We need a hydraulic log grapple for our forestry catalogue. It goes to truck crane builders and dealers who fit it for timber hauliers, and those hauliers load anything from sawlogs to thin tops, all day and in all weathers. We expect to sell about 300 a year. It hangs under the customer's rotator and must hold a 5,000 kg load. It should open to at least 1.4 m and still grip a single log of 90 mm. Shut, it has to fit the stowage space on the truck, which is 1,000 mm long, 500 wide and 600 high. Keep it under 280 kg, because every kilo comes off the crane's payload.

The crane gives one double-acting circuit, 250 bar and 60 L/min, and its valve traps the oil when the lever is centred. At that flow I want the grapple shut from wide open within 3 seconds. Rotators come with M16 bolts, either six on a 173 mm circle or four on a 140 mm square, so take both. The hoses come down through the middle, need an 80 mm hole and end in G3/8 fittings. Expect mud, bark, frost and a driver with a grease gun. It should last 100,000 grips at full pressure, and a village workshop must be able to get the hydraulics out with hand tools.

We're an ordinary attachment builder: machining, welding, sawing, plate cutting, folding and painting in house. Foundries, forges, platers, heat treaters, moulders, spring makers and hydraulic dealers are all within a day's drive. Show me how you'd build it and where it's tight.

**Design reasoning**

## What the logs ask of the crane's oil

The load is 5,000 kg, or 24.5 kN on each side of the grapple. The push has to come from 250 bar, and 60 L/min for 3 s allows at most 3 L of oil per closing stroke. The second load case is rougher: one jaw jams on a stump or the ground while the other swings free, and the whole cylinder works on that jaw.

## Jaws that pass each other

Jaws whose tips meet and stop leave a thin log loose in a large ring. I let the inner jaw's tines pass between the outer jaw's. Shut, the crossing tines and the frame's arched underside leave a round space of 75 mm, so a 90 mm log is gripped.

The pivots lie 620 mm apart, and the blades' edges 760 mm from them. About 126° of swing opens the edges to 1.64 m.

## Where the cylinder goes

| Layout | At the brief's limits | Verdict |
|---|---|---|
| One upright cylinder over the jaws | 302 mm of jaw below the pivots + 472 mm retracted = 774 mm high, limit 600 | too tall |
| Two half-stroke cylinders end to end | 2 × (175 dead length + 297) + 65 for the eyes = 1,009 mm long, limit 1,000 | too long, and the jaws still need timing |
| One cylinder lying between a lever on each jaw, with two crossed links | 769 mm between pins when shut | chosen |

The links run from the outer jaw's lever pin to pins below the inner jaw's pivot, so the jaws turn in opposite ways together.

## Bore against closing time

In the shut jaws the log rests 290 mm inward of each pivot, while the cylinder passes only 35 and 39 mm above the pivots. The push needed is 2 × 24.5 kN × 290 / (35.2 + 39.4), about 191 kN, and the jaws' own weight brings it to 193.

| Bore | Push at 250 bar | Time for 297 mm |
|---|---|---|
| 90 | 159 kN | 1.9 s |
| **100** | **196 kN** | **2.3 s** |
| 110 | 238 kN | 2.8 s |

A 90 bore can't hold the load. A 110 bore can, but it puts 21% more force into every pin and plate. I take 100 and accept a margin of about 2%.

The 50 mm rod, taken as the whole 769 mm length, buckles at π²EI/L² = 1,075 kN. The barrel is 114 outside. Its bore sees 25 × (57² + 50²)/(57² − 50²) = 192 MPa, and roughly three times that at the edge of an oil way. That rules out plain structural tube, so it is quenched and tempered 42CrMo4.

## Lever pins

Each lug passes 98 kN to the rod pin. The cylinder eye is 120 long. One bush filling it would load the pin 38.5 mm from the lug's middle. Two 40 mm bushes at the eye's ends cut that to 28.5 mm. On a 45 mm pin the bending is 98.2 kN × 28.5 mm / 8,857 mm³ = 316 MPa; a 40 mm pin would see 450. The bronze carries 98.2 kN / (45 × 40) = 55 MPa.

## When one jaw jams

With the outer jaw jammed, each link pushes with 196 × 39.4 / 26.8 / 2 = 144 kN. With the inner jaw jammed, each pulls with about 124 kN. The 50 × 20 bars carry 144 MPa. Even if pinned both ways, they would buckle only at π²EI/L² = 181 kN. Each pivot then takes (196 + 288)/2 = 242 kN, or 129 MPa on its 40 × 47 bush, at standstill only.

The jammed jaw gets about 32 kN m, or 42 kN at its edge. Just behind the blade a tine is 39 deep and 15 thick and sees about 500 MPa. Tines of S355 would have to be half as thick again, which eats into the mass limit. Wear steel, which yields at about 1,200 MPa, takes the stress and the abrasion.

## Stacking it inside 500 mm

A through pin at the pivots would run through the barrel or the rod. So each side has two frame plates, with a short pivot pin in double shear between them, and the middle stays free. From the middle outward come the cylinder eye, lugs, link eyes, inner frame plate, inner tine, outer tine and outer frame plate, whose outer face is at 205 mm. Pins and nuts bring the width to 452.

The link eyes and the link pins' ends swing through 70 mm throats in the inner plates. This leaves 27 mm between throat and pivot bore, so these plates are 15 thick against 10 for the outer ones. A belly plate, 14 mm above the top of the frame's arch, keeps logs off the cylinder.

## Pieces at 300 a year

Plates cut from a file need no dies or patterns, and a weldment bored afterwards doesn't depend on how the welds pull.

| Pieces | Material | Process and what it asks |
|---|---|---|
| Hood, belly plate, doubler, rating plate | S355 | laser; hood and belly bent; rating plate stamped |
| Frame side plates, tines, cheeks, lugs, blades | wear steel 450 HB | laser; pin holes bored after welding; blades bevelled |
| Cross tubes | S355 | turned in steps, so the lugs and the inner tines stop on shoulders |
| Link bars | S355 | laser, ends saddled to the eyes |
| Eyes, pivot bosses | 20MnV6 hollow bar | turned; bored after welding |
| Barrel | 42CrMo4 tube | turned; honed through before the cap goes in |
| Base cap, port bosses | S355 | turned and milled |
| Rod, pins | 42CrMo4 | turned, ground, hard chromed; pins induction hardened |
| Piston, gland, pin nuts | C45 | turned |
| Bushes | phosphor bronze | turned, pressed in |

Tines and cheeks have 50 mm holes on the link pins' axis, so that the boring bar reaches the lugs behind them. The outer jaw has no link pins, but keeps the holes so that all four tines are alike. Seals, guide bands, dowels, spring pins, set screws, piston nut and grease nipples are bought.

## Ports and hoses

Both hoses drop through the 80 mm hole. The base port stands upright. In mid-swing the gland port passes under the rotator's bolts with the cylinder at its highest. An upright boss would stop 44 mm below the doubler, too little for bolt ends and an elbow, so it leans 65° to one side.

## Assembly and service

Nest the jaws, lower the frame over them and fit the four pivot pins. Feed in the links and pin them to the inner jaw. Slide the cylinder in from one end, then fit the base pin and the rod pin.

Dowels stop the pins from turning, so the bushes wear and not the plates. The check valve called for under the table will keep the cylinder under pressure even with the hoses off, so first set the grapple down, ease the shut jaws slightly open, stop the pump and work the lever both ways. To remove the cylinder, chock the jaws, which the pins will free, unscrew the hoses, loosen four set screws, take off the nuts with a hook spanner and drive out two pins. All pivots and lever joints are greased through nipples; they have no seals, and fresh grease pushes the dirt out.

## Against the brief

One of the weak spots under the table calls for a check valve that the model below doesn't have yet. That valve, the materials' frost limits, the pull tests for tip grips, the endurance test and the stress sums still open hold up its release.

| Target | Verdict |
|---|---|
| 5,000 kg at 250 bar | met in shut jaws with the weight straight down on the tines, about 193 of 196 kN; missed on pump pressure alone for slippery round loads, estimated at 214 kN with a friction of 0.2 |
| Opening 1.4 m | met, 1.64 m |
| 90 mm log | met, 75 mm |
| 1,000 × 500 × 600 shut | met, 890 × 452 × 520 |
| 280 kg | estimated at 244 kg before weld metal and paint; to be weighed |
| Shut in 3 s | met, 2.3 s at full flow |
| Both bolt patterns, 80 mm hole, G3/8 | met |
| 100,000 grips | to be tested; estimate 140,000, without the weld at the rod's eye |
| Hydraulics out with hand tools | met by layout; to be tried with worn pins |
| Mud, bark, frost | greased joints and belly plate drawn against dirt; frost not shown, as the steels' impact grades and the seals' lowest temperature have yet to be specified |

The weak spots stay open:
- Slippery loads and hoisting shocks rest on the trapped oil. A burst hose drops the load unless a pilot-operated check valve sits on the base port. That valve must come with every grapple, screwed straight into the port, where it also holds the slippery load at 214 kN / 7,854 mm² = 272 bar. Its room under the hood, its pilot line from the gland port, and the strength of all parts at that pressure plus hoisting shocks, have yet to be worked out.
- Pinched by the tips alone, a load slips at an estimated 1,400 kg with a friction of 0.3. The rating is for loads that the tines close under. The rating plate, welded to the hood's side, and the manual give a separate, lower limit for tip grips. Pull tests on wet and on frosted logs without bark have yet to set it, and the buyer has yet to be asked whether it will do.
- Among the places estimated so far, fatigue is tightest at the inner plates' neck by the outer jaw, the barrel's oil ways and the rod lugs' bores.
- The slim cylinder eye leaves the toe of the rod's weld highly stressed. It may yield once, and is a place to watch in the endurance test. Before that, its stress and life must be worked out, and the eye's wall thickened if they fall short of 100,000 grips.
- If one jaw jams alone, the cross tubes reach an estimated 335 of their 345 MPa, and the toes of their welds may yield once. This needs a closer sum before release, and a stronger tube steel if that doesn't clear them.

design.py (build123d, millimetres) builds the pieces and their assembly, and ends with product, the parts list, where each made piece names the folder of its shop programs. Its other words: bodies: what moves as one, the first standing still; joins: how the copies of a body hold; joints: a tree, each at 0 in the pose drawn; stops: copies that meet at the end of a range; loops: pins that close a linkage; order: each copy with the way it comes from, and how far; show: about six seconds of the product at work; stands: false if it is held, hung or bolted down; mounted: what a wall, door or bench holds; part_of: the larger machine; carries: the load of its use; yearly: how many are made in a year; spec: the ratings, loads, sizes and flows of such a product; turn: leaves its place by turning; drives: what moves each axis; tools: tool points with their payload. Part 1 of 2:

FILE: design.py
"""Hydraulic bypass log grapple for a truck crane: 5,000 kg, 250 bar, flange top for a rotator."""
from math import asin, atan2, cos, degrees, hypot, pi, radians, sin, sqrt, tan

from build123d import *


def polar(r, angle):
    return r * cos(radians(angle)), r * sin(radians(angle))


# ---- Linkage. A jaw's own plane has its origin on the pivot, x toward the tip and y up. ----
PIVOT_X, PIVOT_Z = 310, 302
LEVER, ROD_LEVER = polar(82, 155), polar(85, 152)  # on the outer jaw and on the inner
LINK_PIN = polar(82, -14)  # on the inner jaw, which it makes lead as the tips pass
TUBE_AT = (54, -114)
STROKE = 297
OUTER_SWING, INNER_SWING, EYE_SWING = 127, 126, 126  # what the stroke turns each jaw, and the eyes on the base pin
PRESSURE = 250  # bar
PAYLOAD = 5000  # kg
CYLINDER_RUN, CYLINDER_RISE = 2 * PIVOT_X - LEVER[0] - ROD_LEVER[0], ROD_LEVER[1] - LEVER[1]
PIN_SPAN = hypot(CYLINDER_RUN, CYLINDER_RISE)
CYLINDER_SLOPE = degrees(atan2(CYLINDER_RISE, CYLINDER_RUN))
LINK_RUN, LINK_DROP = 2 * PIVOT_X - LEVER[0] - LINK_PIN[0], LEVER[1] - LINK_PIN[1]
LINK_L = hypot(LINK_RUN, LINK_DROP)
LINK_SLOPE = degrees(atan2(LINK_DROP, LINK_RUN))

# ---- The stack across the width: each Y is a piece's inner face, from the middle. ----
FLOAT = 1
FRAME_T, TINE_T, LUG_T, OUTER_LUG_T, LINK_LUG_T = 10, 15, 15, 10, 8
INNER_T = 15  # the inner plates carry their pivot on a neck between throat and cross tube
CYLINDER_EYE_L, LONG_EYE_L, SHORT_EYE_L = 120, 70, 40
LUG_Y = CYLINDER_EYE_L / 2 + FLOAT
LINK_EYE_Y = LUG_Y + LUG_T + FLOAT
LINK_LUG_Y = LINK_EYE_Y + SHORT_EYE_L + FLOAT
OUTER_LUG_Y = LINK_EYE_Y + LONG_EYE_L + FLOAT
INNER_PLATE_Y, INNER_TINE_Y, OUTER_TINE_Y, OUTER_PLATE_Y = 131, 155, 178, 195
BOSS_Y = INNER_PLATE_Y + INNER_T + FLOAT
BOSS_L = OUTER_PLATE_Y - FLOAT - BOSS_Y
WELD_GAP = 0.4
EDGE_BREAK = 0.4  # on the large plates' cut edges and the flange's holes, for the hand and the paint; small plates are tumbled

# ---- Frame. Outlines are lists of (x, y, radius) that the edge runs round; a negative radius is hollow. ----
TOP_Z = 520
HOOD_T, HOOD_BEND_R, HOOD_ANGLE = 12, 16, 54
HOOD_L, HOOD_FLAT, SCALLOP_R = 346, 210, 90
SEAM_X, SEAM_Z = 194, 407
SCALLOP_L = sqrt(SCALLOP_R**2 - (SCALLOP_R - SEAM_X + HOOD_L / 2) ** 2)
BEND_Z = TOP_Z - HOOD_T - HOOD_BEND_R
HOOD_LEG = (OUTER_PLATE_Y - HOOD_FLAT / 2) * cos(radians(HOOD_ANGLE)) + (BEND_Z - SEAM_Z) * sin(radians(HOOD_ANGLE))
INNER_TOP_Z = BEND_Z + HOOD_BEND_R / cos(radians(HOOD_ANGLE)) - (INNER_PLATE_Y + INNER_T - HOOD_FLAT / 2) * tan(radians(HOOD_ANGLE))
# Rotator flange: M16 bolts, six on a 173 circle or four on a 140 square; the hoses pass through the middle.
FLANGE_PCD, FLANGE_SQUARE, FLANGE_HOLE, CENTRE_HOLE = 173, 140, 17, 80
FLANGE_HOLES = [polar(FLANGE_PCD / 2, 60 * k) for k in range(6)] + [(i * FLANGE_SQUARE / 2, j * FLANGE_SQUARE / 2) for i in (-1, 1) for j in (-1, 1)]
DOUBLER_L, DOUBLER_W, DOUBLER_T, DOUBLER_R = 260, 196, 8, 15
RATING_L, RATING_W, RATING_T, RATING_R, RATING_DOWN = 100, 60, 3, 5, 55  # the rating plate, and how far its middle lies below the hood's bend
EAR_R = 48
ARCH = (0, -91, -300)
OUTER_STOP, INNER_STOP = 3, 6  # the hood nests between two stops on each plate's top edge; the welds' ends cover them


def hood_stop(x, z, height):
    return [(x + WELD_GAP / 2, z + height, 0), (x + WELD_GAP / 2, z, 0)]


OUTER_PLATE_HALF = [(264, 224, 36), (PIVOT_X, PIVOT_Z, EAR_R), *hood_stop(SEAM_X, SEAM_Z, OUTER_STOP)]
INNER_PLATE_HALF = [(172, 207, 12), (247, 200, -52), (PIVOT_X, PIVOT_Z, EAR_R), (258, 404, 0), *hood_stop(HOOD_L / 2, INNER_TOP_Z, INNER_STOP)]
# At the rod's end the inner plates are whole above the pivot, and the link pins' ends swing into a throat below it
THROAT_W, HORN_R = 70, 10  # the link eyes swing into this slot in the inner plates; its roof is one arc
BELLY_L, BELLY_T, BELLY_Z, BELLY_ANGLE, BELLY_BEND_R = 340, 8, 223, 4.5, 20
TAB_AT, TAB_W, TAB_L, TAB_PLAY = 110, 50, INNER_T - 1, 0.8  # the belly's four tabs lie in slots of the inner plates, and set them apart and in line
TAB_SLOT_H = 11  # the narrowest slot that is cut in this plate: the tab lies on its floor, and the weld fills the rest

# ---- Jaws ----
TUBE_D, TUBE_WALL = 114.3, 30  # it takes the torque of cylinder and links from the lugs to the tines
TUBE_MOUTH_D = 74  # the bore widens to this through the tines, which take the torque off it
# The tube is turned in steps, so that each lug and the inner tine slide on against a shoulder
LUG_SEAT, LINK_LUG_SEAT, OUTER_LUG_SEAT, TINE_SEAT = 111, 109, 107, 105
TUBE_STEPS = [(LUG_SEAT, LUG_Y), (LINK_LUG_SEAT, LINK_LUG_Y), (OUTER_LUG_SEAT, OUTER_LUG_Y), (TINE_SEAT, INNER_TINE_Y)]
TUBE_END, TUBE_WELD_PREP = OUTER_TINE_Y + TINE_T, 8  # the end weld fills this bevel and is dressed flush; its bead is left off
ACCESS_D = 50  # in tines and cheeks, on the link pins' axis: for the dummy pin, the boring bar and, with the jaws open, a drift
TIP, TIP_ANGLE, TIP_T, TIP_FRONT, TIP_CORNER = (728, -124), 50, 12, 42, 12
# The tine's nose runs out level with the blade, so that a thin log rolls over it
NOSE_TOP = [a + b for a, b in zip(TIP, polar(TIP_T, TIP_ANGLE + 90))]
JAW_EAR, HEEL, HORN, CRADLE = (0, 0, 50), (231, -3, 280), (74, 52, 30), (438, 93, -295)
LOG_SEAT = [a + b for a, b in zip(CRADLE, polar(-CRADLE[2], 240))]  # where a log that the shut jaws hold against the belly lies on each tine
TINE = [JAW_EAR, HEEL, (89, -77, 120), (452, 438, 750), (373, 139, 441), (*TIP, 0), (*NOSE_TOP, 0), (706, -167, 40), (469, 161, -364), CRADLE, HORN]
CHEEK = [JAW_EAR, HEEL, (72, -78, 105), (140, 90, 283), (276, -142, 18), (245, -15, -108), HORN]
LUG_R = 40
LEVER_EAR, LUG_BACK, TUBE_RING, LINK_EAR = (*LEVER, LUG_R), (94, 48, 200), (*TUBE_AT, 70), (*LINK_PIN, LUG_R)
OUTER_LUG = [LEVER_EAR, LUG_BACK, (*TUBE_AT, 65), (0, 0, EAR_R)]  # the inner jaw's tine passes under it
BASE_LUG = [LEVER_EAR, LUG_BACK, TUBE_RING, (-146, -173, 250)]
ROD_LUG = [(*ROD_LEVER, LUG_R), LUG_BACK, TUBE_RING, LINK_EAR, (50, 118, -100)]
LINK_LUG = [TUBE_RING, LINK_EAR]
TIP_SHOULDER = 8  # the blade butts on the tines' noses
TIP_SEAM = 90  # its weld along each tine
INNER_TIP_BACK, HEEL_W, HEEL_ROOT_W = 33, 15, 45  # the inner blade is narrow, and reaches that length with a heel at each end
TIP_LAND, TIP_BEVEL_ANGLE = 4, 20

# ---- Pins, bushes and eyes ----
PIN_BORE, PIN_PLAY, NUT_PLAY = 40, 0.15, 0.5  # the chrome takes 0.04 of the play
LEVER_BORE = 45  # base pin and rod pin, which take the cylinder's whole push across its long eyes
PIN_D = PIN_BORE - PIN_PLAY
PIN_THREAD, PIN_PITCH, PIN_END, PIN_RELIEF_D, PIN_RELIEF_W = 30, 1.5, 20.5, 27.6, 3
PIVOT_SHANK = OUTER_PLATE_Y + FRAME_T - INNER_PLATE_Y + 2 * NUT_PLAY
BASE_SHANK = 2 * (OUTER_LUG_Y + OUTER_LUG_T + NUT_PLAY)
ROD_SHANK = 2 * (LUG_Y + LUG_T + NUT_PLAY)
# A dowel in each pin lies in a notch of its plate, so that only the bushes wear. At pivots and levers the notch points to the
# grapple's middle, the side of the bore that the grip leaves unloaded
KEY_D, KEY_L, KEY_IN, NOTCH_W, NOTCH_CORNER = 8, 16, 5.5, 8.4, 3
KEY_DEPTH, NOTCH_R = {PIN_BORE: 11.5, LEVER_BORE: 12.5}, {PIN_BORE: 27, LEVER_BORE: 28}  # by the pin's bore; the nut covers the notch
NUT_D, NUT_H, NUT_RIM, NUT_TOP_D = 56, 20, 9, 38
LOCK_D, LOCK_L, LOCK_Z, LOCK_TIP_D, LOCK_TIP_L = 5, 10, 5.5, 3, 1  # set screw under each nut; its brass tip spares the thread
HOOK_D, HOOK_DEPTH, HOOK_ANGLES = 5, 5, (235, 305)  # holes for a DIN 1810 B hook spanner
HEAD_D, HEAD_H = 48, 8  # link pin
# A spring pin keeps each link pin in. It slants past the pivot's nut and the cross tube, so a punch drives it in and on through
KEEPER_D, KEEPER_L, KEEPER_WALL, KEEPER_SLIT, KEEPER_ANGLE = 4, 50, 0.8, 0.6, 50
KEEPER_AT = LINK_LUG_Y + LINK_LUG_T + NUT_PLAY + KEEPER_D / 2 - LUG_Y
KEEPER_FROM_END = 5
LINK_SHANK = KEEPER_AT + KEEPER_FROM_END
EYE_D, SHORT_EYE_D, SEAT_D = 65, 80, 44  # a link pulls with up to 125 kN when the inner jaw alone is held
LEVER_SEAT_D = 49  # in the eyes on base pin and rod pin
BOSS_D, COLLAR_D = 65, 70  # the pivot boss's collar sets tine and cheek apart
BOSS_WELD_PREP = 4.5  # the outer weld lies in a chamfer and is dressed flush
GREASE_W, GREASE_DEPTH, GREASE_HOLE, GREASE_GAP = 3, 0.6, 3, 4
# Bushes of drawn CuSn8: 40 x 44 to ISO 4379, and 45 x 49 on base pin and rod pin. A pair leaves a gap under its nipple
LONG_BUSH_L, LINK_BUSH_L = BOSS_L, SHORT_EYE_L
SHORT_BUSH_L = (LONG_EYE_L - GREASE_GAP) / 2
# A short bush at each end of a cylinder eye loads the pin close to its lugs. Its flange, sunk in the eye's end, keeps it there
CYLINDER_BUSH_L, BUSH_FLANGE_D, BUSH_FLANGE_T, EYE_RECESS_D = 40, 54, 2, 56
BUSH_PRESS = 0.08  # the bore is as much over, and closes to size as the bush is pressed in
EDGE, LEAD_IN, BUSH_EDGE, BUSH_MOUTH = 0.5, 1, 0.6, 0.4
NIPPLE_D, NIPPLE_THREAD_L, NIPPLE_AF, NIPPLE_STEM = 6, 5, 7, 15  # DIN 71412 A, M6
NIPPLE_DRILL, NIPPLE_TAP_L = 5, 8
BOSS_NIPPLE_ANGLE, EYE_NIPPLE_ANGLE = 99, 64
LINK_NIPPLE_ANGLE = 220  # from the bar, where the long eye's wall isn't bent; the short eye is greased through its pin
SHORT_EYE_EDGE = 6  # it clears the lugs' welds on the cross tube
BAR_H, BAR_T, BAR_LAND = 50, 20, 3
BAR_Y = LINK_EYE_Y + (SHORT_EYE_L - BAR_T) / 2

# ---- Cylinder, 100 / 50. Places along it are from the base eye's centre. ----
BORE, BARREL_D, ROD_D = 100, 114, 50
CAP_AT, NECK_L, NECK_W, NECK_H = 26, 7, 62, 54  # the base eye lies in a saddle of the cap's neck
CAP_RIM, CAP_SPIGOT, CAP_WELD_PREP = 8, 9, 6.5  # the girth weld's groove is all on the cap, and the spigot backs its root
CAP_RECESS_D, CAP_RECESS = 50, 18
NOSE_D, CAP_NOSE, GLAND_NOSE = 88, 12, 8  # each nose stops the piston, and leaves a ring of oil under its port
BARREL_AT = CAP_AT + NECK_L + CAP_RIM
STUD_D, STUD_PITCH, STUD_L, STUD_RELIEF_D, STUD_RELIEF_W = 27, 2, 25, 24, 4
PISTON_L, PISTON_D, PISTON_SEAT_D, PISTON_RECESS_D, PISTON_RECESS = 28, 99.6, 28, 60, 8
PISTON_SEAT_L = PISTON_L - PISTON_RECESS
PISTON_HOME = BARREL_AT + CAP_SPIGOT + CAP_NOSE
PISTON_AT = PISTON_HOME + STROKE
ROD_AT = PISTON_AT + PISTON_RECESS - STUD_L
ROD_END_D, ROD_WELD_PREP = 30, 12  # the rod's end is saddled to its eye, inside a weld that fills this cone
ROD_EYE_Z = PIN_SPAN - ROD_AT
ROD_L = ROD_EYE_Z - sqrt(EYE_D**2 - ROD_END_D**2) / 2
ROD_PLAY, SEAT_PLAY = 0.1, 0.06
GLAND_AT = PISTON_AT + PISTON_L
GLAND_LAND, GLAND_THREAD_L, GLAND_FLANGE, GLAND_BORE = 19, 19, 4, 50.4
GLAND_THREAD, GLAND_PITCH, GLAND_RELIEF_D, RELIEF_W = 104, 1.5, 101.6, 3.15
GLAND_IN = GLAND_NOSE + GLAND_LAND + GLAND_THREAD_L
GLAND_L = GLAND_IN + GLAND_FLANGE
GLAND_MOUTH_D, GLAND_MOUTH = 64, 9  # it takes the rod's weld when the jaws are open
GLAND_HOLE_D, GLAND_HOLE_DEPTH, GLAND_HOLE_PCD = 6.2, 8, 84
BARREL_L = GLAND_AT + GLAND_IN - BARREL_AT
BARREL_THREAD_L, BARREL_RUN_OUT, BARREL_CONE, BARREL_CORE = 19.5, 2.5, 3, 102.4
# Grooves: (start, width, diameter at the bottom)
PISTON_GUIDE_GROOVE = (2.5, 10, 97)
PISTON_SEAL_GROOVE = (16, 8, 90)
PISTON_ORING_GROOVE = (18, 3.4, 32)
GLAND_CUP_GROOVE = (6, 8, 60)
GLAND_GUIDE_GROOVE = (17, 15, 53)  # between seal and wiper, as far as it can lie from the piston's band: the two take the eyes' friction moment
GLAND_WIPER_GROOVE = (34, 4.15, 58)
GLAND_ORING_GROOVE = (11.5, 5.4, 95.2)
WIPER_MOUTH_D, BACKUP_T, LIP, CUP_PLAY = 54, 1.3, 0.35, 0.5
PISTON_ORING, GLAND_ORING = (27.5, 2.5), (95, 3)
# Ports: G3/8 to ISO 228-1
PORT_D, PORT_H, PORT_TOP, PORT_WAY = 30, 15.5, 70, 8
PORT_THREAD, PORT_PITCH, PORT_THREAD_L, PORT_DRILL = 16.66, 1.337, 12, 15.3
PORT_LAND = 8  # the base port stands back from the girth weld, for the torch
PORT_LEAN = 65  # the gland port leans to the far side, where its elbow passes under the rotator's bolts
WAY_OFFSET = 3.5  # each oil way lies toward its nose from the boss's middle
# (place, lean, place of the oil way)
PORTS = [(at, lean, at + way * WAY_OFFSET) for at, lean, way in ((BARREL_AT + PORT_LAND + PORT_D / 2, 0, -1), (GLAND_AT, PORT_LEAN, 1))]

ON_Z = (Align.CENTER, Align.CENTER, Align.MIN)


def outline(circles):
    """The face whose edge runs anticlockwise round the circles, as a belt would."""
    pairs = list(zip(circles, circles[1:] + circles[:1]))
    headings = [atan2(b[1] - a[1], b[0] - a[0]) - asin((b[2] - a[2]) / hypot(b[0] - a[0], b[1] - a[1])) for a, b in pairs]

    def touch(circle, heading):
        return circle[0] + circle[2] * sin(heading), circle[1] - circle[2] * cos(heading)

    with BuildSketch() as sketch:
        with BuildLine():
            for k, (a, b) in enumerate(pairs):
                before, after = headings[k - 1], headings[k]
                if a[2]:
                    TangentArc(touch(a, before), touch(a, after), tangent=(cos(before), sin(before)))
                Line(touch(a, after), touch(b, after))
        make_face()
    return sketch.sketch


def both_ends(half):
    return [ARCH, *half, *[(-x, y, r) for x, y, r in reversed(half)]]


def section(points):
    """The half section of a turned piece, from (diameter, z) points."""
    with BuildSketch(Plane.XZ) as sketch:
        with BuildLine():
            Polyline([(d / 2, z) for d, z in points], close=True)
        make_face()
    return sketch.sketch


def groove(start, width, bottom, top):
    return section([(bottom, start), (top, start), (top, start + width), (bottom, start + width)])


def sleeve(outer, bore, start, end, edge=EDGE, mouth=LEAD_IN):
    """The half section of a sleeve with chamfered ends."""
    return section([(bore + 2 * mouth, start), (outer - 2 * edge, start), (outer, start + edge), (outer, end - edge),
                    (outer - 2 * edge, end), (bore + 2 * mouth, end), (bore, end - mouth), (bore, start + mouth)])


def radial(angle, r, z):
    """The plane that touches a round piece at that angle and height, facing out."""
    return Plane((*polar(r, angle), z), x_dir=(0, 0, 1), z_dir=(*polar(1, angle), 0))


def pin_bores(pins, stock=0):
    """Bores from (centre, diameter, angle of the notch for the pin's dowel or None), less the stock a side for boring."""
    with BuildSketch() as sketch:
        for centre, bore, notch in pins:
            with Locations(centre):
                Circle(bore / 2 - stock)
                if notch is not None:
                    RectangleRounded(NOTCH_R[bore], NOTCH_W, NOTCH_CORNER, rotation=notch, align=(Align.MIN, Align.CENTER))
    return sketch.sketch


OUTER_PLATE_PINS = [((-PIVOT_X, PIVOT_Z), PIN_BORE, 0), ((PIVOT_X, PIVOT_Z), PIN_BORE, 180)]
INNER_PLATE_PINS = [(centre, bore, None) for centre, bore, _ in OUTER_PLATE_PINS]
OUTER_LUG_PINS, BASE_LUG_PINS = [(LEVER, LEVER_BORE, 0)], [(LEVER, LEVER_BORE, None)]
ROD_LUG_PINS, LINK_LUG_PINS = [(ROD_LEVER, LEVER_BORE, 0), (LINK_PIN, PIN_BORE, 180 - KEEPER_ANGLE)], [(LINK_PIN, PIN_BORE, None)]


# ---------------------------------------------------------------- frame
def make_hood():
    """A channel with sloping legs, which flare toward the side plates. The flange face is at z = 0."""
    centre_z = BEND_Z - TOP_Z
    with BuildPart() as hood:
        with BuildSketch(Plane.YZ):
            with BuildLine():
                top = Line((0, -HOOD_T / 2), (HOOD_FLAT / 2, -HOOD_T / 2))
                bend = JernArc(top @ 1, top % 1, HOOD_BEND_R + HOOD_T / 2, -HOOD_ANGLE)
                PolarLine(bend @ 1, HOOD_LEG, -HOOD_ANGLE)
            trace(line_width=HOOD_T)
        extrude(amount=HOOD_L / 2)
        out_y, out_z = polar(1, 90 - HOOD_ANGLE)
        leg = Plane((0, HOOD_FLAT / 2 + HOOD_BEND_R * out_y, centre_z + HOOD_BEND_R * out_z), x_dir=(1, 0, 0), z_dir=(0, out_y, out_z))
        with BuildSketch(leg):
            with BuildLine():
                start = (HOOD_L / 2, HOOD_LEG - SCALLOP_L)
                Polyline(start, (HOOD_L / 2, HOOD_LEG), (SEAM_X, HOOD_LEG))
                TangentArc(start, (SEAM_X, HOOD_LEG), tangent=(0, 1))
            make_face()
        extrude(amount=HOOD_T, dir=leg.z_dir)
        mirror(about=Plane.YZ)
        mirror(about=Plane.XZ)
        Hole(CENTRE_HOLE / 2)
        with Locations(*FLANGE_HOLES):
            Hole(FLANGE_HOLE / 2)
    return hood.part


def make_doubler():
    with BuildPart() as doubler:
        with BuildSketch():
            RectangleRounded(DOUBLER_L, DOUBLER_W, DOUBLER_R)
            Circle(CENTRE_HOLE / 2, mode=Mode.SUBTRACT)
            with Locations(*FLANGE_HOLES):
                Circle(FLANGE_HOLE / 2, mode=Mode.SUBTRACT)
        extrude(amount=DOUBLER_T)
    return doubler.part


def make_rating_plate():
    """Stamped with the rated load and the lower limit for tip grips, deep enough to read through the paint."""
    with BuildPart() as plate:
        with BuildSketch():
            RectangleRounded(RATING_L, RATING_W, RATING_R)
        extrude(amount=RATING_T)
    return plate.part


def make_outer_plate():
    with BuildPart() as plate:
        extrude(outline(both_ends(OUTER_PLATE_HALF)), FRAME_T)
        extrude(pin_bores(OUTER_PLATE_PINS), FRAME_T, mode=Mode.SUBTRACT)
    return plate.part


def belly_tabs(ridge, play=0, height=BELLY_T):
    """The sections of the tabs on the belly's two legs, under a ridge at that height."""
    with BuildSketch() as sketch:
        for way in (-1, 1):
            with Locations(Pos(0, ridge - BELLY_BEND_R) * Rot(0, 0, -way * BELLY_ANGLE) * Pos(way * TAB_AT, BELLY_BEND_R - play / 2)):
                Rectangle(TAB_W + play, height, align=(Align.CENTER, Align.MIN))
    return sketch.sketch


def make_inner_plate():
    with BuildPart() as plate:
        extrude(outline(both_ends(INNER_PLATE_HALF)), INNER_T)
        with BuildSketch():
            with BuildLine(mode=Mode.PRIVATE):
                eye_swing = CenterArc((-PIVOT_X, PIVOT_Z), hypot(*LEVER), degrees(atan2(LEVER[1], LEVER[0])), -OUTER_SWING)
                pin_swing = CenterArc((PIVOT_X, PIVOT_Z), hypot(*LINK_PIN), degrees(atan2(LINK_PIN[1], -LINK_PIN[0])), INNER_SWING)
            SlotArc(eye_swing, THROAT_W)
            SlotArc(pin_swing, THROAT_W)
        extrude(amount=INNER_T, mode=Mode.SUBTRACT)
        corners = plate.edges().filter_by(Axis.Z)
        upper_horn = corners.filter_by_position(Axis.Y, PIVOT_Z + hypot(*LEVER), TOP_Z).sort_by(Axis.X)[0]
        lower_horn = corners.filter_by_position(Axis.Y, 0, PIVOT_Z - EAR_R).sort_by(Axis.X)[-1]
        fillet([upper_horn, lower_horn], HORN_R)
        extrude(pin_bores(INNER_PLATE_PINS), INNER_T, mode=Mode.SUBTRACT)
        extrude(belly_tabs(BELLY_Z, TAB_PLAY, TAB_SLOT_H), INNER_T, mode=Mode.SUBTRACT)
    return plate.part


BELLY_LEG = (BELLY_L / 2 - BELLY_BEND_R * sin(radians(BELLY_ANGLE))) / cos(radians(BELLY_ANGLE))


def make_belly_plate():
    """A shallow roof that keeps the logs off the cylinder and the links; its ridge's underside is at z = 0."""
    with BuildPart() as belly:
        with BuildSketch(Plane.XZ):
            with BuildLine():
                ridge = CenterArc((0, -BELLY_BEND_R), BELLY_BEND_R + BELLY_T / 2, 90 + BELLY_ANGLE, -2 * BELLY_ANGLE)
                PolarLine(ridge @ 0, BELLY_LEG, 180 + BELLY_ANGLE)
                PolarLine(ridge @ 1, BELLY_LEG, -BELLY_ANGLE)
            trace(line_width=BELLY_T)
        extrude(amount=INNER_PLATE_Y, both=True)
        extrude(Plane.XZ * belly_tabs(0), INNER_PLATE_Y + TAB_L, both=True)
    return belly.part


# ---------------------------------------------------------------- jaws
def jaw_plate(circles, thickness, seat, boss=False, access=False, pins=()):
    """A plate that is threaded on its seat of the cross tube, with holes for the pivot boss and the tools, and bores for pins."""
    with BuildPart() as plate:
        extrude(outline(circles), thickness)
        with Locations(TUBE_AT):
            Hole((seat + WELD_GAP) / 2)
        if boss:
            Hole((BOSS_D + WELD_GAP) / 2)
        if access:
            with Locations(LINK_PIN):
                Hole(ACCESS_D / 2)
        if pins:
            extrude(pin_bores(pins), thickness, mode=Mode.SUBTRACT)
    return plate.part


def make_tine():
    return jaw_plate(TINE, TINE_T, TINE_SEAT, boss=True, access=True)


def make_cheek():
    return jaw_plate(CHEEK, TINE_T, TINE_SEAT, boss=True, access=True)


def make_outer_lug():
    return jaw_plate(OUTER_LUG, OUTER_LUG_T, OUTER_LUG_SEAT, boss=True, pins=OUTER_LUG_PINS)


def make_base_lug():
    return jaw_plate(BASE_LUG, LUG_T, LUG_SEAT, pins=BASE_LUG_PINS)


def make_rod_lug():
    return jaw_plate(ROD_LUG, LUG_T, LUG_SEAT, pins=ROD_LUG_PINS)


def make_link_lug():
    return jaw_plate(LINK_LUG, LINK_LUG_T, LINK_LUG_SEAT, pins=LINK_LUG_PINS)


TUBE_BORE = TUBE_D - 2 * TUBE_WALL
# One half of the tube's outside, from the first shoulder to the end
TUBE_OUTSIDE = [*[point for before, (seat, at) in zip([TUBE_D, *[seat for seat, _ in TUBE_STEPS]], TUBE_STEPS) for point in ((before, at), (seat, at))],
                (TINE_SEAT, TUBE_END - TUBE_WELD_PREP), (TINE_SEAT - 2 * TUBE_WELD_PREP, TUBE_END)]
TUBE_MOUTH = [(TUBE_MOUTH_D + 2 * EDGE, TUBE_END), (TUBE_MOUTH_D, TUBE_END - EDGE), (TUBE_BORE, INNER_TINE_Y)]


def make_cross_tube():
    half = TUBE_OUTSIDE + TUBE_MOUTH
    with BuildPart() as tube:
        revolve(section([(d, -z) for d, z in reversed(half)] + half), Axis.Z)
    return tube.part


def tip_blank(half, back):
    side = [(-TIP_SEAM, half), (0, half), (0, half + TIP_SHOULDER), (TIP_FRONT, half - TIP_CORNER)]
    if back < TIP_SEAM:
        side = [(-back, half - HEEL_ROOT_W), (-TIP_SEAM, half - HEEL_W), *side]
    with BuildSketch() as sketch:
        Polygon(*[(x, -y) for x, y in side], *reversed(side), align=None)
    return sketch.sketch


def tip_plate(half, back):
    """The blade between two tines, bevelled on top so that it slides under a log."""
    with BuildPart() as plate:
        extrude(tip_blank(half, back), TIP_T)
        with BuildSketch(Plane.XZ):
            Polygon((TIP_FRONT, TIP_LAND), (TIP_FRONT, TIP_T), (TIP_FRONT - (TIP_T - TIP_LAND) / tan(radians(TIP_BEVEL_ANGLE)), TIP_T), align=None)
        extrude(amount=half + TIP_SHOULDER, both=True, mode=Mode.SUBTRACT)
    return plate.part


def make_outer_tip_plate():
    return tip_plate(OUTER_TINE_Y, TIP_SEAM)


def make_inner_tip_plate():
    return tip_plate(INNER_TINE_Y, INNER_TIP_BACK)


COLLAR = (INNER_TINE_Y + TINE_T - BOSS_Y, OUTER_TINE_Y - BOSS_Y)
BOSS_NIPPLE_Z = sum(COLLAR) / 2


def make_pivot_boss():
    with BuildPart() as boss:
        revolve(section([(SEAT_D + 2 * LEAD_IN, 0), (BOSS_D - 2 * EDGE, 0), (BOSS_D, EDGE), (BOSS_D, COLLAR[0]), (COLLAR_D, COLLAR[0]),
                         (COLLAR_D, COLLAR[1]), (BOSS_D, COLLAR[1]), (BOSS_D, BOSS_L - BOSS_WELD_PREP), (BOSS_D - 2 * BOSS_WELD_PREP, BOSS_L),
                         (SEAT_D + 2 * LEAD_IN, BOSS_L), (SEAT_D, BOSS_L - LEAD_IN), (SEAT_D, LEAD_IN)]), Axis.Z)
        with Locations(radial(0, COLLAR_D / 2, BOSS_NIPPLE_Z)):
            Cylinder(NIPPLE_D / 2, COLLAR_D / 2, mode=Mode.SUBTRACT)
    return boss.part


# ---------------------------------------------------------------- links, bushes, pins
# The recess for a bush's flange, as (diameter, depth) from the eye's end
EYE_RECESS = [(EYE_RECESS_D + 2 * EDGE, 0), (EYE_RECESS_D, EDGE), (EYE_RECESS_D, BUSH_FLANGE_T)]


def eye(outer, seat, length, nipple_angle=None, edge=EDGE, recess=()):
    with BuildPart() as tube:
        revolve(sleeve(outer, seat, -length / 2, length / 2, edge), Axis.Z)
        if recess:
            floor = recess[-1][1]
            cut = [(seat, 0), *recess, (seat + 2 * LEAD_IN, floor), (seat, floor + LEAD_IN)]
            for way in (-1, 1):
                revolve(section([(d, way * (length / 2 - depth)) for d, depth in cut]), Axis.Z, mode=Mode.SUBTRACT)
        if nipple_angle:
            with Locations(radial(nipple_angle, outer / 2, 0)):
                Cylinder(NIPPLE_D / 2, outer / 2, mode=Mode.SUBTRACT)
    return tube.part


def make_long_eye():
    return eye(EYE_D, LEVER_SEAT_D, LONG_EYE_L, LINK_NIPPLE_ANGLE)


def make_short_eye():
    return eye(SHORT_EYE_D, SEAT_D, SHORT_EYE_L, edge=SHORT_EYE_EDGE)


def make_cylinder_eye():
    return eye(EYE_D, LEVER_SEAT_D, CYLINDER_EYE_L, EYE_NIPPLE_ANGLE, recess=EYE_RECESS)


def make_link_bar():
    """Each end is saddled to its eye, between two blunt horns."""
    seats = (EYE_D + WELD_GAP) / 2, (SHORT_EYE_D + WELD_GAP) / 2
    start, end = (sqrt(r**2 - (BAR_H / 2 - BAR_LAND) ** 2) for r in seats)
    with BuildPart() as bar:
        with BuildSketch():
            with Locations((start, 0)):
                Rectangle(LINK_L - start - end, BAR_H, align=(Align.MIN, Align.CENTER))
            for x, r in zip((0, LINK_L), seats):
                with Locations((x, 0)):
                    Circle(r, mode=Mode.SUBTRACT)
        extrude(amount=BAR_T)
    return bar.part


def bush(bore, seat, length, groove_at=None, hole=False, flange=False):
    with BuildPart() as ring:
        revolve(sleeve(seat + BUSH_PRESS, bore + BUSH_PRESS, -length / 2, length / 2, BUSH_EDGE, BUSH_MOUTH), Axis.Z)
        if flange:
            revolve(sleeve(BUSH_FLANGE_D, bore + BUSH_PRESS, -length / 2, BUSH_FLANGE_T - length / 2, BUSH_MOUTH, BUSH_MOUTH), Axis.Z)
        if groove_at is not None:
            revolve(groove(groove_at - GREASE_W / 2, GREASE_W, bore + BUSH_PRESS + 2 * GREASE_DEPTH, bore), Axis.Z, mode=Mode.SUBTRACT)
        if hole:
            with Locations(radial(0, seat / 2, groove_at)):
                Cylinder(GREASE_HOLE / 2, seat / 2, mode=Mode.SUBTRACT)
    return ring.part


LONG_BUSH_GROOVE = BOSS_NIPPLE_Z - BOSS_L / 2


def make_long_bush():
    """It is pressed in flush, with its hole under the boss's nipple."""
    return bush(PIN_BORE, SEAT_D, LONG_BUSH_L, LONG_BUSH_GROOVE, hole=True)


def make_link_bush():
    return bush(PIN_BORE, SEAT_D, LINK_BUSH_L, 0)


def make_short_bush():
    return bush(LEVER_BORE, LEVER_SEAT_D, SHORT_BUSH_L)


def make_cylinder_bush():
    return bush(LEVER_BORE, LEVER_SEAT_D, CYLINDER_BUSH_L, flange=True)


def pin_end(bore, shank):
    """One end of a pin, from the shank out: lead-in, shoulder and M30 x 1.5 thread."""
    d, z = bore - PIN_PLAY, shank / 2
    return [(d, z - 0.5), (d - 1, z), (PIN_THREAD, z), (PIN_THREAD, z + PIN_END - 1.2), (PIN_THREAD - 2.4, z + PIN_END), (0, z + PIN_END)]


def round_relief(at, bottom):
    with BuildSketch(Plane.XZ) as sketch:
        with Locations((bottom / 2, at)):
            SlotOverall(3 * PIN_RELIEF_W, PIN_RELIEF_W, align=(Align.MIN, Align.CENTER))
    return sketch.sketch


def key_hole(bore, z):
    """The reamed hole for a pin's dowel, ending in the drill's point."""
    depth = KEY_DEPTH[bore] + 1
    with BuildPart() as hole:
        revolve(section([(0, 0), (KEY_D, 0), (KEY_D, -depth), (0, -depth - 0.3 * KEY_D)]), Axis.Z)
    return radial(270, (bore - PIN_PLAY) / 2, z) * hole.part


def pin(bore, shank):
    """The nuts seat on the pin's shoulders, so they don't pinch the plates."""
    with BuildPart() as stud:
        revolve(section([(d, -z) for d, z in reversed(pin_end(bore, shank))] + pin_end(bore, shank)), Axis.Z)
        for way in (-1, 1):
            revolve(round_relief(way * (shank + PIN_RELIEF_W) / 2, PIN_RELIEF_D), Axis.Z, mode=Mode.SUBTRACT)
        add(key_hole(bore, shank / 2 - KEY_IN), mode=Mode.SUBTRACT)
    return stud.part


def make_pivot_pin():
    return pin(PIN_BORE, PIVOT_SHANK)


def make_base_pin():
    return pin(LEVER_BORE, BASE_SHANK)


def make_rod_pin():
    return pin(LEVER_BORE, ROD_SHANK)


LINK_KEY_Z = LUG_T / 2
HEAD_RELIEF_D = 38.6
LINK_GREASE_Z = LINK_EYE_Y + SHORT_EYE_L / 2 - LUG_Y
LINK_WAY_END = LINK_GREASE_Z + GREASE_HOLE


def make_link_pin():
    """Grease goes in at the head, and out into the bush's groove."""
    with BuildPart() as stud:
        revolve(section([(0, -HEAD_H), (HEAD_D - 2, -HEAD_H), (HEAD_D, 1 - HEAD_H), (HEAD_D, 0), (PIN_D, 0),
                         (PIN_D, LINK_SHANK - LEAD_IN), (PIN_D - 2 * LEAD_IN, LINK_SHANK), (0, LINK_SHANK)]), Axis.Z)
        revolve(round_relief(PIN_RELIEF_W / 2, HEAD_RELIEF_D), Axis.Z, mode=Mode.SUBTRACT)
        with Locations(radial(90, 0, KEEPER_AT)):
            Cylinder(KEEPER_D / 2, KEEPER_L, mode=Mode.SUBTRACT)
        add(key_hole(PIN_BORE, LINK_KEY_Z), mode=Mode.SUBTRACT)
        revolve(section([(0, -HEAD_H), (NIPPLE_D, -HEAD_H), (NIPPLE_D, NIPPLE_TAP_L - HEAD_H), (NIPPLE_DRILL, NIPPLE_TAP_L - HEAD_H),
                         (NIPPLE_DRILL, LINK_WAY_END), (0, LINK_WAY_END + 0.3 * NIPPLE_DRILL)]), Axis.Z, mode=Mode.SUBTRACT)
        with Locations(radial(270, 0, LINK_GREASE_Z)):
            Cylinder(GREASE_HOLE / 2, PIN_D, align=ON_Z, mode=Mode.SUBTRACT)
    return stud.part


NUT_MOUTH = 0.6


def make_pin_nut():
    with BuildPart() as nut:
        revolve(section([(PIN_THREAD, 0), (NUT_D - 1, 0), (NUT_D, 0.5), (NUT_D, NUT_RIM), (NUT_TOP_D, NUT_H),
                         (PIN_THREAD + 2 * NUT_MOUTH, NUT_H), (PIN_THREAD, NUT_H - NUT_MOUTH)]), Axis.Z)
        with Locations(radial(270, NUT_D / 2, LOCK_Z)):
            Cylinder(LOCK_D / 2, NUT_D / 2 + 4, mode=Mode.SUBTRACT)
        with Locations(*[radial(angle, NUT_D / 2, NUT_RIM / 2) for angle in HOOK_ANGLES]):
            Cylinder(HOOK_D / 2, 2 * HOOK_DEPTH, mode=Mode.SUBTRACT)
    return nut.part


# ---------------------------------------------------------------- cylinder
CAP_SPIGOT_D = BORE - 0.4
CAP_SEAM = NECK_L + CAP_RIM
CAP_L = CAP_SEAM + CAP_SPIGOT + CAP_NOSE
CAP_OUTSIDE = [(BARREL_D - 2 * EDGE, NECK_L), (BARREL_D, NECK_L + EDGE), (BARREL_D, CAP_SEAM - CAP_WELD_PREP),
               (BARREL_D - 2 * CAP_WELD_PREP, CAP_SEAM), (CAP_SPIGOT_D, CAP_SEAM), (CAP_SPIGOT_D, CAP_L - CAP_NOSE - 0.5),
               (CAP_SPIGOT_D - 1, CAP_L - CAP_NOSE), (NOSE_D, CAP_L - CAP_NOSE), (NOSE_D, CAP_L - 0.5), (NOSE_D - 1, CAP_L)]


def make_base_cap():
    """The piston nut goes into the recess in its nose. The neck's two horns leave a groove for the eye's weld."""
    with BuildPart() as cap:
        revolve(section([(0, NECK_L), *CAP_OUTSIDE, (0, CAP_L)]), Axis.Z)
        Box(NECK_H, NECK_W, NECK_L, align=ON_Z)
        with Locations((0, 0, -CAP_AT)):
            Cylinder(EYE_D / 2, BARREL_D, rotation=(90, 0, 0), mode=Mode.SUBTRACT)
        with Locations((0, 0, CAP_L)):
            Hole(CAP_RECESS_D / 2, CAP_RECESS)
    return cap.part


BARREL_THREAD_AT = BARREL_L - BARREL_THREAD_L
BORE_END = BARREL_THREAD_AT - BARREL_RUN_OUT - BARREL_CONE
BARREL_OUTSIDE = [(BARREL_D - 2 * EDGE, 0), (BARREL_D, EDGE), (BARREL_D, BARREL_L - EDGE), (BARREL_D - 2 * EDGE, BARREL_L)]


def make_barrel():
    """A honed tube. The gland's M104 x 1.5 thread runs out without a groove, and a cone behind it leads the seals in."""
    with BuildPart() as barrel:
        revolve(section([(BORE, 0), *BARREL_OUTSIDE, (GLAND_THREAD, BARREL_L), (GLAND_THREAD, BARREL_THREAD_AT),
                         (BARREL_CORE, BARREL_THREAD_AT), (BARREL_CORE, BORE_END + BARREL_CONE), (BORE, BORE_END)]), Axis.Z)
        with Locations(*[radial(-lean, BARREL_D / 2, way - BARREL_AT) for _, lean, way in PORTS]):
            Cylinder(PORT_WAY / 2, BARREL_D / 2, mode=Mode.SUBTRACT)
    return barrel.part


def make_port_boss():
    """Its mouth is at z = 0, and its foot is saddled to the barrel."""
    with BuildPart() as boss:
        revolve(section([(PORT_DRILL, -PORT_H), (PORT_D, -PORT_H), (PORT_D, -1), (PORT_D - 2, 0), (PORT_THREAD, 0),
                         (PORT_THREAD, -PORT_THREAD_L), (PORT_DRILL, -PORT_THREAD_L)]), Axis.Z)
        with Locations((0, 0, -PORT_TOP)):
            Cylinder(BARREL_D / 2, 2 * PORT_D, rotation=(0, 90, 0), mode=Mode.SUBTRACT)
    return boss.part


ROD_SHOULDER = STUD_L + PISTON_SEAT_L
ROD_STUD = [(STUD_D - 3, 0), (STUD_D, 1.5), (STUD_D, STUD_L + STUD_RELIEF_W), (PISTON_SEAT_D - SEAT_PLAY, STUD_L + STUD_RELIEF_W + 2),
            (PISTON_SEAT_D - SEAT_PLAY, ROD_SHOULDER), (ROD_D - 3, ROD_SHOULDER), (ROD_D - ROD_PLAY, ROD_SHOULDER + 4)]


def make_rod():
    with BuildPart() as rod:
        revolve(section([(0, 0), *ROD_STUD, (ROD_D - ROD_PLAY, ROD_L - ROD_WELD_PREP), (ROD_END_D, ROD_L), (0, ROD_L)]), Axis.Z)
        revolve(groove(STUD_L, STUD_RELIEF_W, STUD_RELIEF_D, PISTON_SEAT_D), Axis.Z, mode=Mode.SUBTRACT)
        with Locations((0, 0, ROD_EYE_Z)):
            Cylinder(EYE_D / 2, 2 * ROD_D, rotation=(90, 0, 0), mode=Mode.SUBTRACT)
    return rod.part


def make_piston():
    with BuildPart() as piston:
        revolve(sleeve(PISTON_D, PISTON_SEAT_D, 0, PISTON_L, edge=1, mouth=0.8), Axis.Z)
        Cylinder(PISTON_RECESS_D / 2, PISTON_RECESS, align=ON_Z, mode=Mode.SUBTRACT)
        for cut in (PISTON_GUIDE_GROOVE, PISTON_SEAL_GROOVE):
            revolve(groove(*cut, BORE), Axis.Z, mode=Mode.SUBTRACT)
        revolve(groove(*PISTON_ORING_GROOVE, PISTON_SEAT_D), Axis.Z, mode=Mode.SUBTRACT)
    return piston.part


GLAND_LAND_D = BORE - 0.08
GLAND_OUTSIDE = [(NOSE_D - 1, 0), (NOSE_D, 0.5), (NOSE_D, GLAND_NOSE), (GLAND_LAND_D - 2, GLAND_NOSE), (GLAND_LAND_D, GLAND_NOSE + 1),
                 (GLAND_LAND_D, GLAND_NOSE + GLAND_LAND), (GLAND_RELIEF_D, GLAND_NOSE + GLAND_LAND), (GLAND_THREAD, GLAND_NOSE + GLAND_LAND + 1.2),
                 (GLAND_THREAD, GLAND_IN), (BARREL_D, GLAND_IN)]


def make_gland():
    wiper_end = sum(GLAND_WIPER_GROOVE[:2])
    with BuildPart() as gland:
        revolve(section([(GLAND_BORE + 1, 0), *GLAND_OUTSIDE, (BARREL_D, GLAND_L - 1), (BARREL_D - 2, GLAND_L), (WIPER_MOUTH_D, GLAND_L),
                         (WIPER_MOUTH_D, wiper_end), (GLAND_BORE, wiper_end), (GLAND_BORE, 0.5)]), Axis.Z)
        revolve(groove(GLAND_IN - RELIEF_W, RELIEF_W, GLAND_RELIEF_D, BARREL_D), Axis.Z, mode=Mode.SUBTRACT)
        revolve(groove(*GLAND_ORING_GROOVE, BORE), Axis.Z, mode=Mode.SUBTRACT)
        for cut in (GLAND_GUIDE_GROOVE, GLAND_CUP_GROOVE, GLAND_WIPER_GROOVE):
            revolve(groove(*cut, ROD_D), Axis.Z, mode=Mode.SUBTRACT)
        with Locations((0, 0, GLAND_L)):
            Hole(GLAND_MOUTH_D / 2, GLAND_MOUTH)
            with PolarLocations(GLAND_HOLE_PCD / 2, 4, 45):
                Hole(GLAND_HOLE_D / 2, GLAND_HOLE_DEPTH)
    return gland.part


# ---------------------------------------------------------------- bought parts
def ring(outer, bore, height):
    with BuildPart() as part:
        revolve(groove(0, height, bore, outer), Axis.Z)
    return part.part


def u_cup(outer, bore, height):
    """Its lips, toward -z, are drawn free: larger than the groove that squeezes them."""
    mid = (outer + bore) / 2
    with BuildPart() as cup:
        revolve(section([(bore - 2 * LIP, 0), (mid - 1.6, 0), (mid, height / 3), (mid + 1.6, 0), (outer + 2 * LIP, 0),
                         (outer + 2 * LIP, height / 2), (outer - 0.2, height), (bore + 0.2, height), (bore - 2 * LIP, height / 2)]), Axis.Z)
    return cup.part


def make_piston_seal():
    """A double-acting ring with a pair of lips at each face, drawn free."""
    width, bore = PISTON_SEAL_GROOVE[1] - CUP_PLAY, PISTON_SEAL_GROOVE[2]
    mid = (BORE + bore) / 2
    face = [(bore - 2 * LIP, 0), (mid - 3, 0), (mid, width / 3), (mid + 3, 0), (BORE + 2 * LIP, 0)]
    with BuildPart() as seal:
        revolve(section(face + [(d, width - z) for d, z in reversed(face)]), Axis.Z)
    return seal.part


def make_wiper():
    width, outer = GLAND_WIPER_GROOVE[1:]
    with BuildPart() as wiper:
        revolve(section([(ROD_D + 1, 0), (outer, 0), (outer, width - 0.15), (WIPER_MOUTH_D - 0.4, width - 0.15),
                         (ROD_D + 1.2, width + 3), (ROD_D - 2 * LIP, width + 3)]), Axis.Z)
    return wiper.part

def o_ring(bore, cord):
    with BuildPart() as seal:
        Torus((bore + cord) / 2, cord / 2)
    return seal.part


PISTON_NUT_AF, PISTON_NUT_H = 41, 23.8


def make_piston_nut():
    with BuildPart() as nut:
        with BuildSketch():
            RegularPolygon(PISTON_NUT_AF / 2, 6, major_radius=False)
        extrude(amount=PISTON_NUT_H)
        revolve(section([(STUD_D, 0), (PISTON_NUT_AF, 0), (PISTON_NUT_AF + 8, 3.2), (PISTON_NUT_AF + 8, PISTON_NUT_H - 3.2),
                         (PISTON_NUT_AF, PISTON_NUT_H), (STUD_D, PISTON_NUT_H)]), Axis.Z, mode=Mode.INTERSECT)
    return nut.part


def make_set_screw():
    with BuildPart() as screw:
        revolve(section([(0, 0), (LOCK_D, 0), (LOCK_D, LOCK_TIP_L - LOCK_L), (LOCK_TIP_D, LOCK_TIP_L - LOCK_L), (LOCK_TIP_D, -LOCK_L), (0, -LOCK_L)]), Axis.Z)
        with BuildSketch():
            RegularPolygon(1.25, 6, major_radius=False)
        extrude(amount=-3, mode=Mode.SUBTRACT)
    return screw.part


def make_dowel():
    with BuildPart() as dowel:
        Cylinder(KEY_D / 2, KEY_L, align=ON_Z)
        chamfer(dowel.edges().filter_by(GeomType.CIRCLE), KEY_D / 10)
    return dowel.part


def make_spring_pin():
    with BuildPart() as keeper:
        revolve(sleeve(KEEPER_D, KEEPER_D - 2 * KEEPER_WALL, -KEEPER_L / 2, KEEPER_L / 2, mouth=0.1), Axis.Z)
        Box(KEEPER_SLIT, KEEPER_D, KEEPER_L, align=(Align.CENTER, Align.MIN, Align.CENTER), mode=Mode.SUBTRACT)
    return keeper.part


def nipple(stem):
    with BuildPart() as part:
        revolve(section([(2, -NIPPLE_THREAD_L), (NIPPLE_D, -NIPPLE_THREAD_L), (NIPPLE_D, 0), (6.6, 0), (6.6, stem + 3), (4.5, stem + 4), (4.5, stem + 5.5),
                         (6.5, stem + 7), (6.5, stem + 8), (4, stem + 10), (2, stem + 10)]), Axis.Z)
        with BuildSketch(Plane.XY.offset(stem)):
            RegularPolygon(NIPPLE_AF / 2, 6, major_radius=False, rotation=30)
            Circle(1, mode=Mode.SUBTRACT)
        extrude(amount=3)
    return part.part


# ---------------------------------------------------------------- places
SIDES = NEAR, FAR = -1, 1
OUTER_JAW = Pos(-PIVOT_X, 0, PIVOT_Z)
INNER_JAW = Pos(PIVOT_X, 0, PIVOT_Z) * Rot(0, 0, 180)
BASE_PIN_AT = (LEVER[0] - PIVOT_X, 0, PIVOT_Z + LEVER[1])
ROD_PIN_AT = (PIVOT_X - ROD_LEVER[0], 0, PIVOT_Z + ROD_LEVER[1])
LINK_PIN_AT = (PIVOT_X - LINK_PIN[0], 0, PIVOT_Z + LINK_PIN[1])
CYLINDER = Pos(BASE_PIN_AT) * Rot(0, -CYLINDER_SLOPE, 0)
PIVOTS = [Pos(x, 0, PIVOT_Z) for x in (-PIVOT_X, PIVOT_X)]
PORT_AXES = [CYLINDER * Pos(at, 0, 0) * Rot(-lean, 0, 0) for at, lean, _ in PORTS]
HOOD_OUT = (0, -sin(radians(HOOD_ANGLE)), cos(radians(HOOD_ANGLE)))  # square to the hood's near leg
RATING_PLATE_AT = Plane((0, (HOOD_BEND_R + HOOD_T) * HOOD_OUT[1] - HOOD_FLAT / 2 - RATING_DOWN * HOOD_OUT[2],
                         BEND_Z + (HOOD_BEND_R + HOOD_T) * HOOD_OUT[2] + RATING_DOWN * HOOD_OUT[1]), x_dir=(1, 0, 0), z_dir=HOOD_OUT).location


def upright(side, y, thickness):
    """Stands a plate on one side, with its inner face y from the middle."""
    return Pos(0, y + thickness if side > 0 else -y, 0) * Rot(90, 0, 0)


def outward(side, y=0):
    """Lays a round piece across the grapple, its z pointing out on that side and its y up."""
    return Pos(0, side * y, 0) * Rot(0, 0, 90 + 90 * side) * Rot(90, 0, 0)


def key_inward(place):
    """Turns a pin that lies across the grapple until its dowel points to the middle."""
    at, out = place.position, Plane(place).z_dir
    return Plane(at, x_dir=(0, 0, at.X * out.Y), z_dir=out).location


def along_cylinder(at):
    """A place on the cylinder's axis, with z toward the rod eye and x up."""
    return CYLINDER * Plane((at, 0, 0), x_dir=(0, 0, 1), z_dir=(1, 0, 0)).location


if __name__ == "__main__":
    tine, cheek, tube, boss = make_tine(), make_cheek(), make_cross_tube(), make_pivot_boss()
    outer_plate, inner_plate = make_outer_plate(), make_inner_plate()
    outer_lug, base_lug, rod_lug, link_lug = make_outer_lug(), make_base_lug(), make_rod_lug(), make_link_lug()
    link_bar, long_eye, short_eye, cylinder_eye, port = make_link_bar(), make_long_eye(), make_short_eye(), make_cylinder_eye(), make_port_boss()
    long_bush, short_bush, pivot_pin, link_pin, nut = make_long_bush(), make_short_bush(), make_pivot_pin(), make_link_pin(), make_pin_nut()
    link_bush, cylinder_bush = make_link_bush(), make_cylinder_bush()
    set_screw, dowel, spring_pin = make_set_screw(), make_dowel(), make_spring_pin()
    short_nipple, long_nipple = nipple(0), nipple(NIPPLE_STEM)

    tip = Pos(TIP[0], 0, TIP[1]) * Rot(0, -TIP_ANGLE, 0)
    link = Pos(BASE_PIN_AT) * Rot(0, LINK_SLOPE, 0)
    bosses = [pivot * outward(s, BOSS_Y) * Rot(0, 0, 90 + s * way * (BOSS_NIPPLE_ANGLE - 90)) for pivot, way in zip(PIVOTS, SIDES) for s in SIDES]
    long_eyes = [link * Pos(0, s * (LINK_EYE_Y + LONG_EYE_L / 2), 0) * outward(NEAR) for s in SIDES]
    short_eyes = [link * Pos(LINK_L, 0, 0) * outward(s, LINK_EYE_Y + SHORT_EYE_L / 2) for s in SIDES]
    cylinder_eyes = [CYLINDER * outward(NEAR), CYLINDER * Pos(PIN_SPAN, 0, 0) * outward(FAR)]
    pivot_pins = [pivot * outward(s, (INNER_PLATE_Y + OUTER_PLATE_Y + FRAME_T) / 2) for pivot in PIVOTS for s in SIDES]
    link_pins = [Pos(LINK_PIN_AT) * outward(s, LUG_Y) * Rot(0, 0, -s * (KEEPER_ANGLE + 90)) for s in SIDES]
    studs = [*[(p, PIN_BORE, PIVOT_SHANK) for p in pivot_pins],
             (Pos(BASE_PIN_AT) * outward(NEAR), LEVER_BORE, BASE_SHANK), (Pos(ROD_PIN_AT) * outward(NEAR), LEVER_BORE, ROD_SHANK)]
    nuts = [p * Rot(0, turn, 0) * Pos(0, 0, shank / 2) for p, _, shank in studs for turn in (0, 180)]
    keys = [*[(key_inward(p) * Pos(0, 0, shank / 2 - KEY_IN), bore) for p, bore, shank in studs], *[(p * Pos(0, 0, LINK_KEY_Z), PIN_BORE) for p in link_pins]]
    nipples = [*[p * radial(LINK_NIPPLE_ANGLE, EYE_D / 2, 0).location for p in long_eyes], *[p * Pos(0, 0, -HEAD_H) * Rot(180, 0, 0) for p in link_pins],
               *[p * radial(EYE_NIPPLE_ANGLE, EYE_D / 2, 0).location for p in cylinder_eyes]]
    piston, gland = along_cylinder(PISTON_AT), along_cylinder(GLAND_AT)

    assembly = Compound(children=[
        Pos(0, 0, TOP_Z) * make_hood(),  # Hood-1
        Pos(0, 0, TOP_Z - HOOD_T - DOUBLER_T) * make_doubler(),  # Doubler-1
        RATING_PLATE_AT * make_rating_plate(),  # Rating plate-1
        *[upright(s, OUTER_PLATE_Y, FRAME_T) * outer_plate for s in SIDES],  # Outer plate
        *[upright(s, INNER_PLATE_Y, INNER_T) * inner_plate for s in SIDES],  # Inner plate
        Pos(0, 0, BELLY_Z) * make_belly_plate(),  # Belly plate-1
        *[jaw * Pos(TUBE_AT[0], 0, TUBE_AT[1]) * outward(NEAR) * tube for jaw in (OUTER_JAW, INNER_JAW)],  # Cross tube
        *[OUTER_JAW * upright(s, OUTER_TINE_Y, TINE_T) * tine for s in SIDES],  # Tine
        *[INNER_JAW * upright(-s, INNER_TINE_Y, TINE_T) * tine for s in SIDES],  # Tine
        *[INNER_JAW * upright(-s, OUTER_TINE_Y, TINE_T) * cheek for s in SIDES],  # Cheek
        *[OUTER_JAW * upright(s, OUTER_LUG_Y, OUTER_LUG_T) * outer_lug for s in SIDES],  # Outer lug
        *[OUTER_JAW * upright(s, LUG_Y, LUG_T) * base_lug for s in SIDES],  # Base lug
        *[INNER_JAW * upright(-s, LUG_Y, LUG_T) * rod_lug for s in SIDES],  # Rod lug
        *[INNER_JAW * upright(-s, LINK_LUG_Y, LINK_LUG_T) * link_lug for s in SIDES],  # Link lug
        OUTER_JAW * tip * make_outer_tip_plate(),  # Outer tip plate-1
        INNER_JAW * tip * make_inner_tip_plate(),  # Inner tip plate-1
        *[p * boss for p in bosses],  # Pivot boss
        *[link * upright(s, BAR_Y, BAR_T) * link_bar for s in SIDES],  # Link bar
        *[p * long_eye for p in long_eyes],  # Long eye
        *[p * short_eye for p in short_eyes],  # Short eye
        *[p * cylinder_eye for p in cylinder_eyes],  # Cylinder eye
        along_cylinder(CAP_AT) * make_base_cap(),  # Base cap-1
        along_cylinder(BARREL_AT) * make_barrel(),  # Barrel-1
        *[p * Pos(0, 0, PORT_TOP) * port for p in PORT_AXES],  # Port boss
        along_cylinder(ROD_AT) * make_rod(),  # Rod-1
        piston * make_piston(),  # Piston-1
        piston * Pos(0, 0, PISTON_RECESS - PISTON_NUT_H) * make_piston_nut(),  # Piston nut-1
        piston * Pos(0, 0, PISTON_SEAL_GROOVE[0] + CUP_PLAY / 2) * make_piston_seal(),  # Piston seal-1
        piston * Pos(0, 0, PISTON_GUIDE_GROOVE[0] + 0.1) * ring(BORE - 0.06, PISTON_GUIDE_GROOVE[2], PISTON_GUIDE_GROOVE[1] - 0.2),  # Piston guide ring-1
        piston * Pos(0, 0, PISTON_ORING_GROOVE[0] + PISTON_ORING_GROOVE[1] / 2) * o_ring(*PISTON_ORING),  # Piston O-ring-1
        gland * make_gland(),  # Gland-1
        gland * Pos(0, 0, GLAND_GUIDE_GROOVE[0] + 0.1) * ring(GLAND_GUIDE_GROOVE[2], ROD_D, GLAND_GUIDE_GROOVE[1] - 0.2),  # Rod guide ring-1
        gland * Pos(0, 0, GLAND_CUP_GROOVE[0] + CUP_PLAY) * u_cup(GLAND_CUP_GROOVE[2], ROD_D, GLAND_CUP_GROOVE[1] - CUP_PLAY),  # Rod seal-1
        gland * Pos(0, 0, GLAND_WIPER_GROOVE[0]) * make_wiper(),  # Wiper-1
        gland * Pos(0, 0, GLAND_ORING_GROOVE[0] + (GLAND_ORING_GROOVE[1] - BACKUP_T) / 2) * o_ring(*GLAND_ORING),  # Gland O-ring-1
        gland * Pos(0, 0, sum(GLAND_ORING_GROOVE[:2]) - BACKUP_T) * ring(BORE, GLAND_ORING_GROOVE[2], BACKUP_T),  # Back-up ring-1
        *[p * Pos(0, 0, BOSS_L / 2) * long_bush for p in bosses],  # Long bush
        *[p * link_bush for p in short_eyes],  # Link bush
        *[p * Rot(0, turn, 0) * Pos(0, 0, (CYLINDER_BUSH_L - CYLINDER_EYE_L) / 2) * cylinder_bush for p in cylinder_eyes for turn in (0, 180)],  # Cylinder bush
        *[p * Pos(0, 0, s * (LONG_EYE_L - SHORT_BUSH_L) / 2) * short_bush for p in long_eyes for s in SIDES],  # Short bush
        *[key_inward(p) * pivot_pin for p in pivot_pins],  # Pivot pin
        key_inward(Pos(BASE_PIN_AT) * outward(NEAR)) * make_base_pin(),  # Base pin-1
        key_inward(Pos(ROD_PIN_AT) * outward(NEAR)) * make_rod_pin(),  # Rod pin-1
        *[p * link_pin for p in link_pins],  # Link pin
        *[p * radial(270, (bore - PIN_PLAY) / 2 - KEY_DEPTH[bore], 0).location * dowel for p, bore in keys],  # Dowel
        *[p * nut for p in nuts],  # Pin nut
        *[p * radial(270, PIN_THREAD / 2 + LOCK_L, LOCK_Z).location * set_screw for p in nuts],  # Set screw
        *[p * radial(90, 0, KEEPER_AT).location * spring_pin for p in link_pins],  # Spring pin
        *[p * short_nipple for p in nipples],  # Grease nipple
        *[p * radial(0, COLLAR_D / 2, BOSS_NIPPLE_Z).location * long_nipple for p in bosses],  # Long grease nipple
    ])


# ---------------------------------------------------------------- product
# The 42CrMo4, bar and barrel tube, is bought quenched and tempered. Eyes and bosses are 20MnV6 hollow bar, which yields at 450 MPa
S355, WEAR, ALLOY, BRONZE = "structural steel S355", "wear steel 450 HB", "alloy steel 42CrMo4", "phosphor bronze"
BLACK, RED = "black paint", "#c8202a paint"


def made(name, material, finish, **more):
    return {name: {"folder": name.lower().replace(" ", "_"), "material": material, "finish": finish, **more}}


def thread(male, d, pitch, start, end):
    return {"male": male, "d": d, "pitch": pitch, "from": list(start), "to": list(end)}


def axial(male, d, pitch, z0, z1):
    return thread(male, d, pitch, (0, 0, z0), (0, 0, z1))


def pin_threads(shank):
    return [axial(True, PIN_THREAD, PIN_PITCH, s * (shank / 2 + PIN_END), s * (shank / 2 + PIN_RELIEF_W)) for s in SIDES]
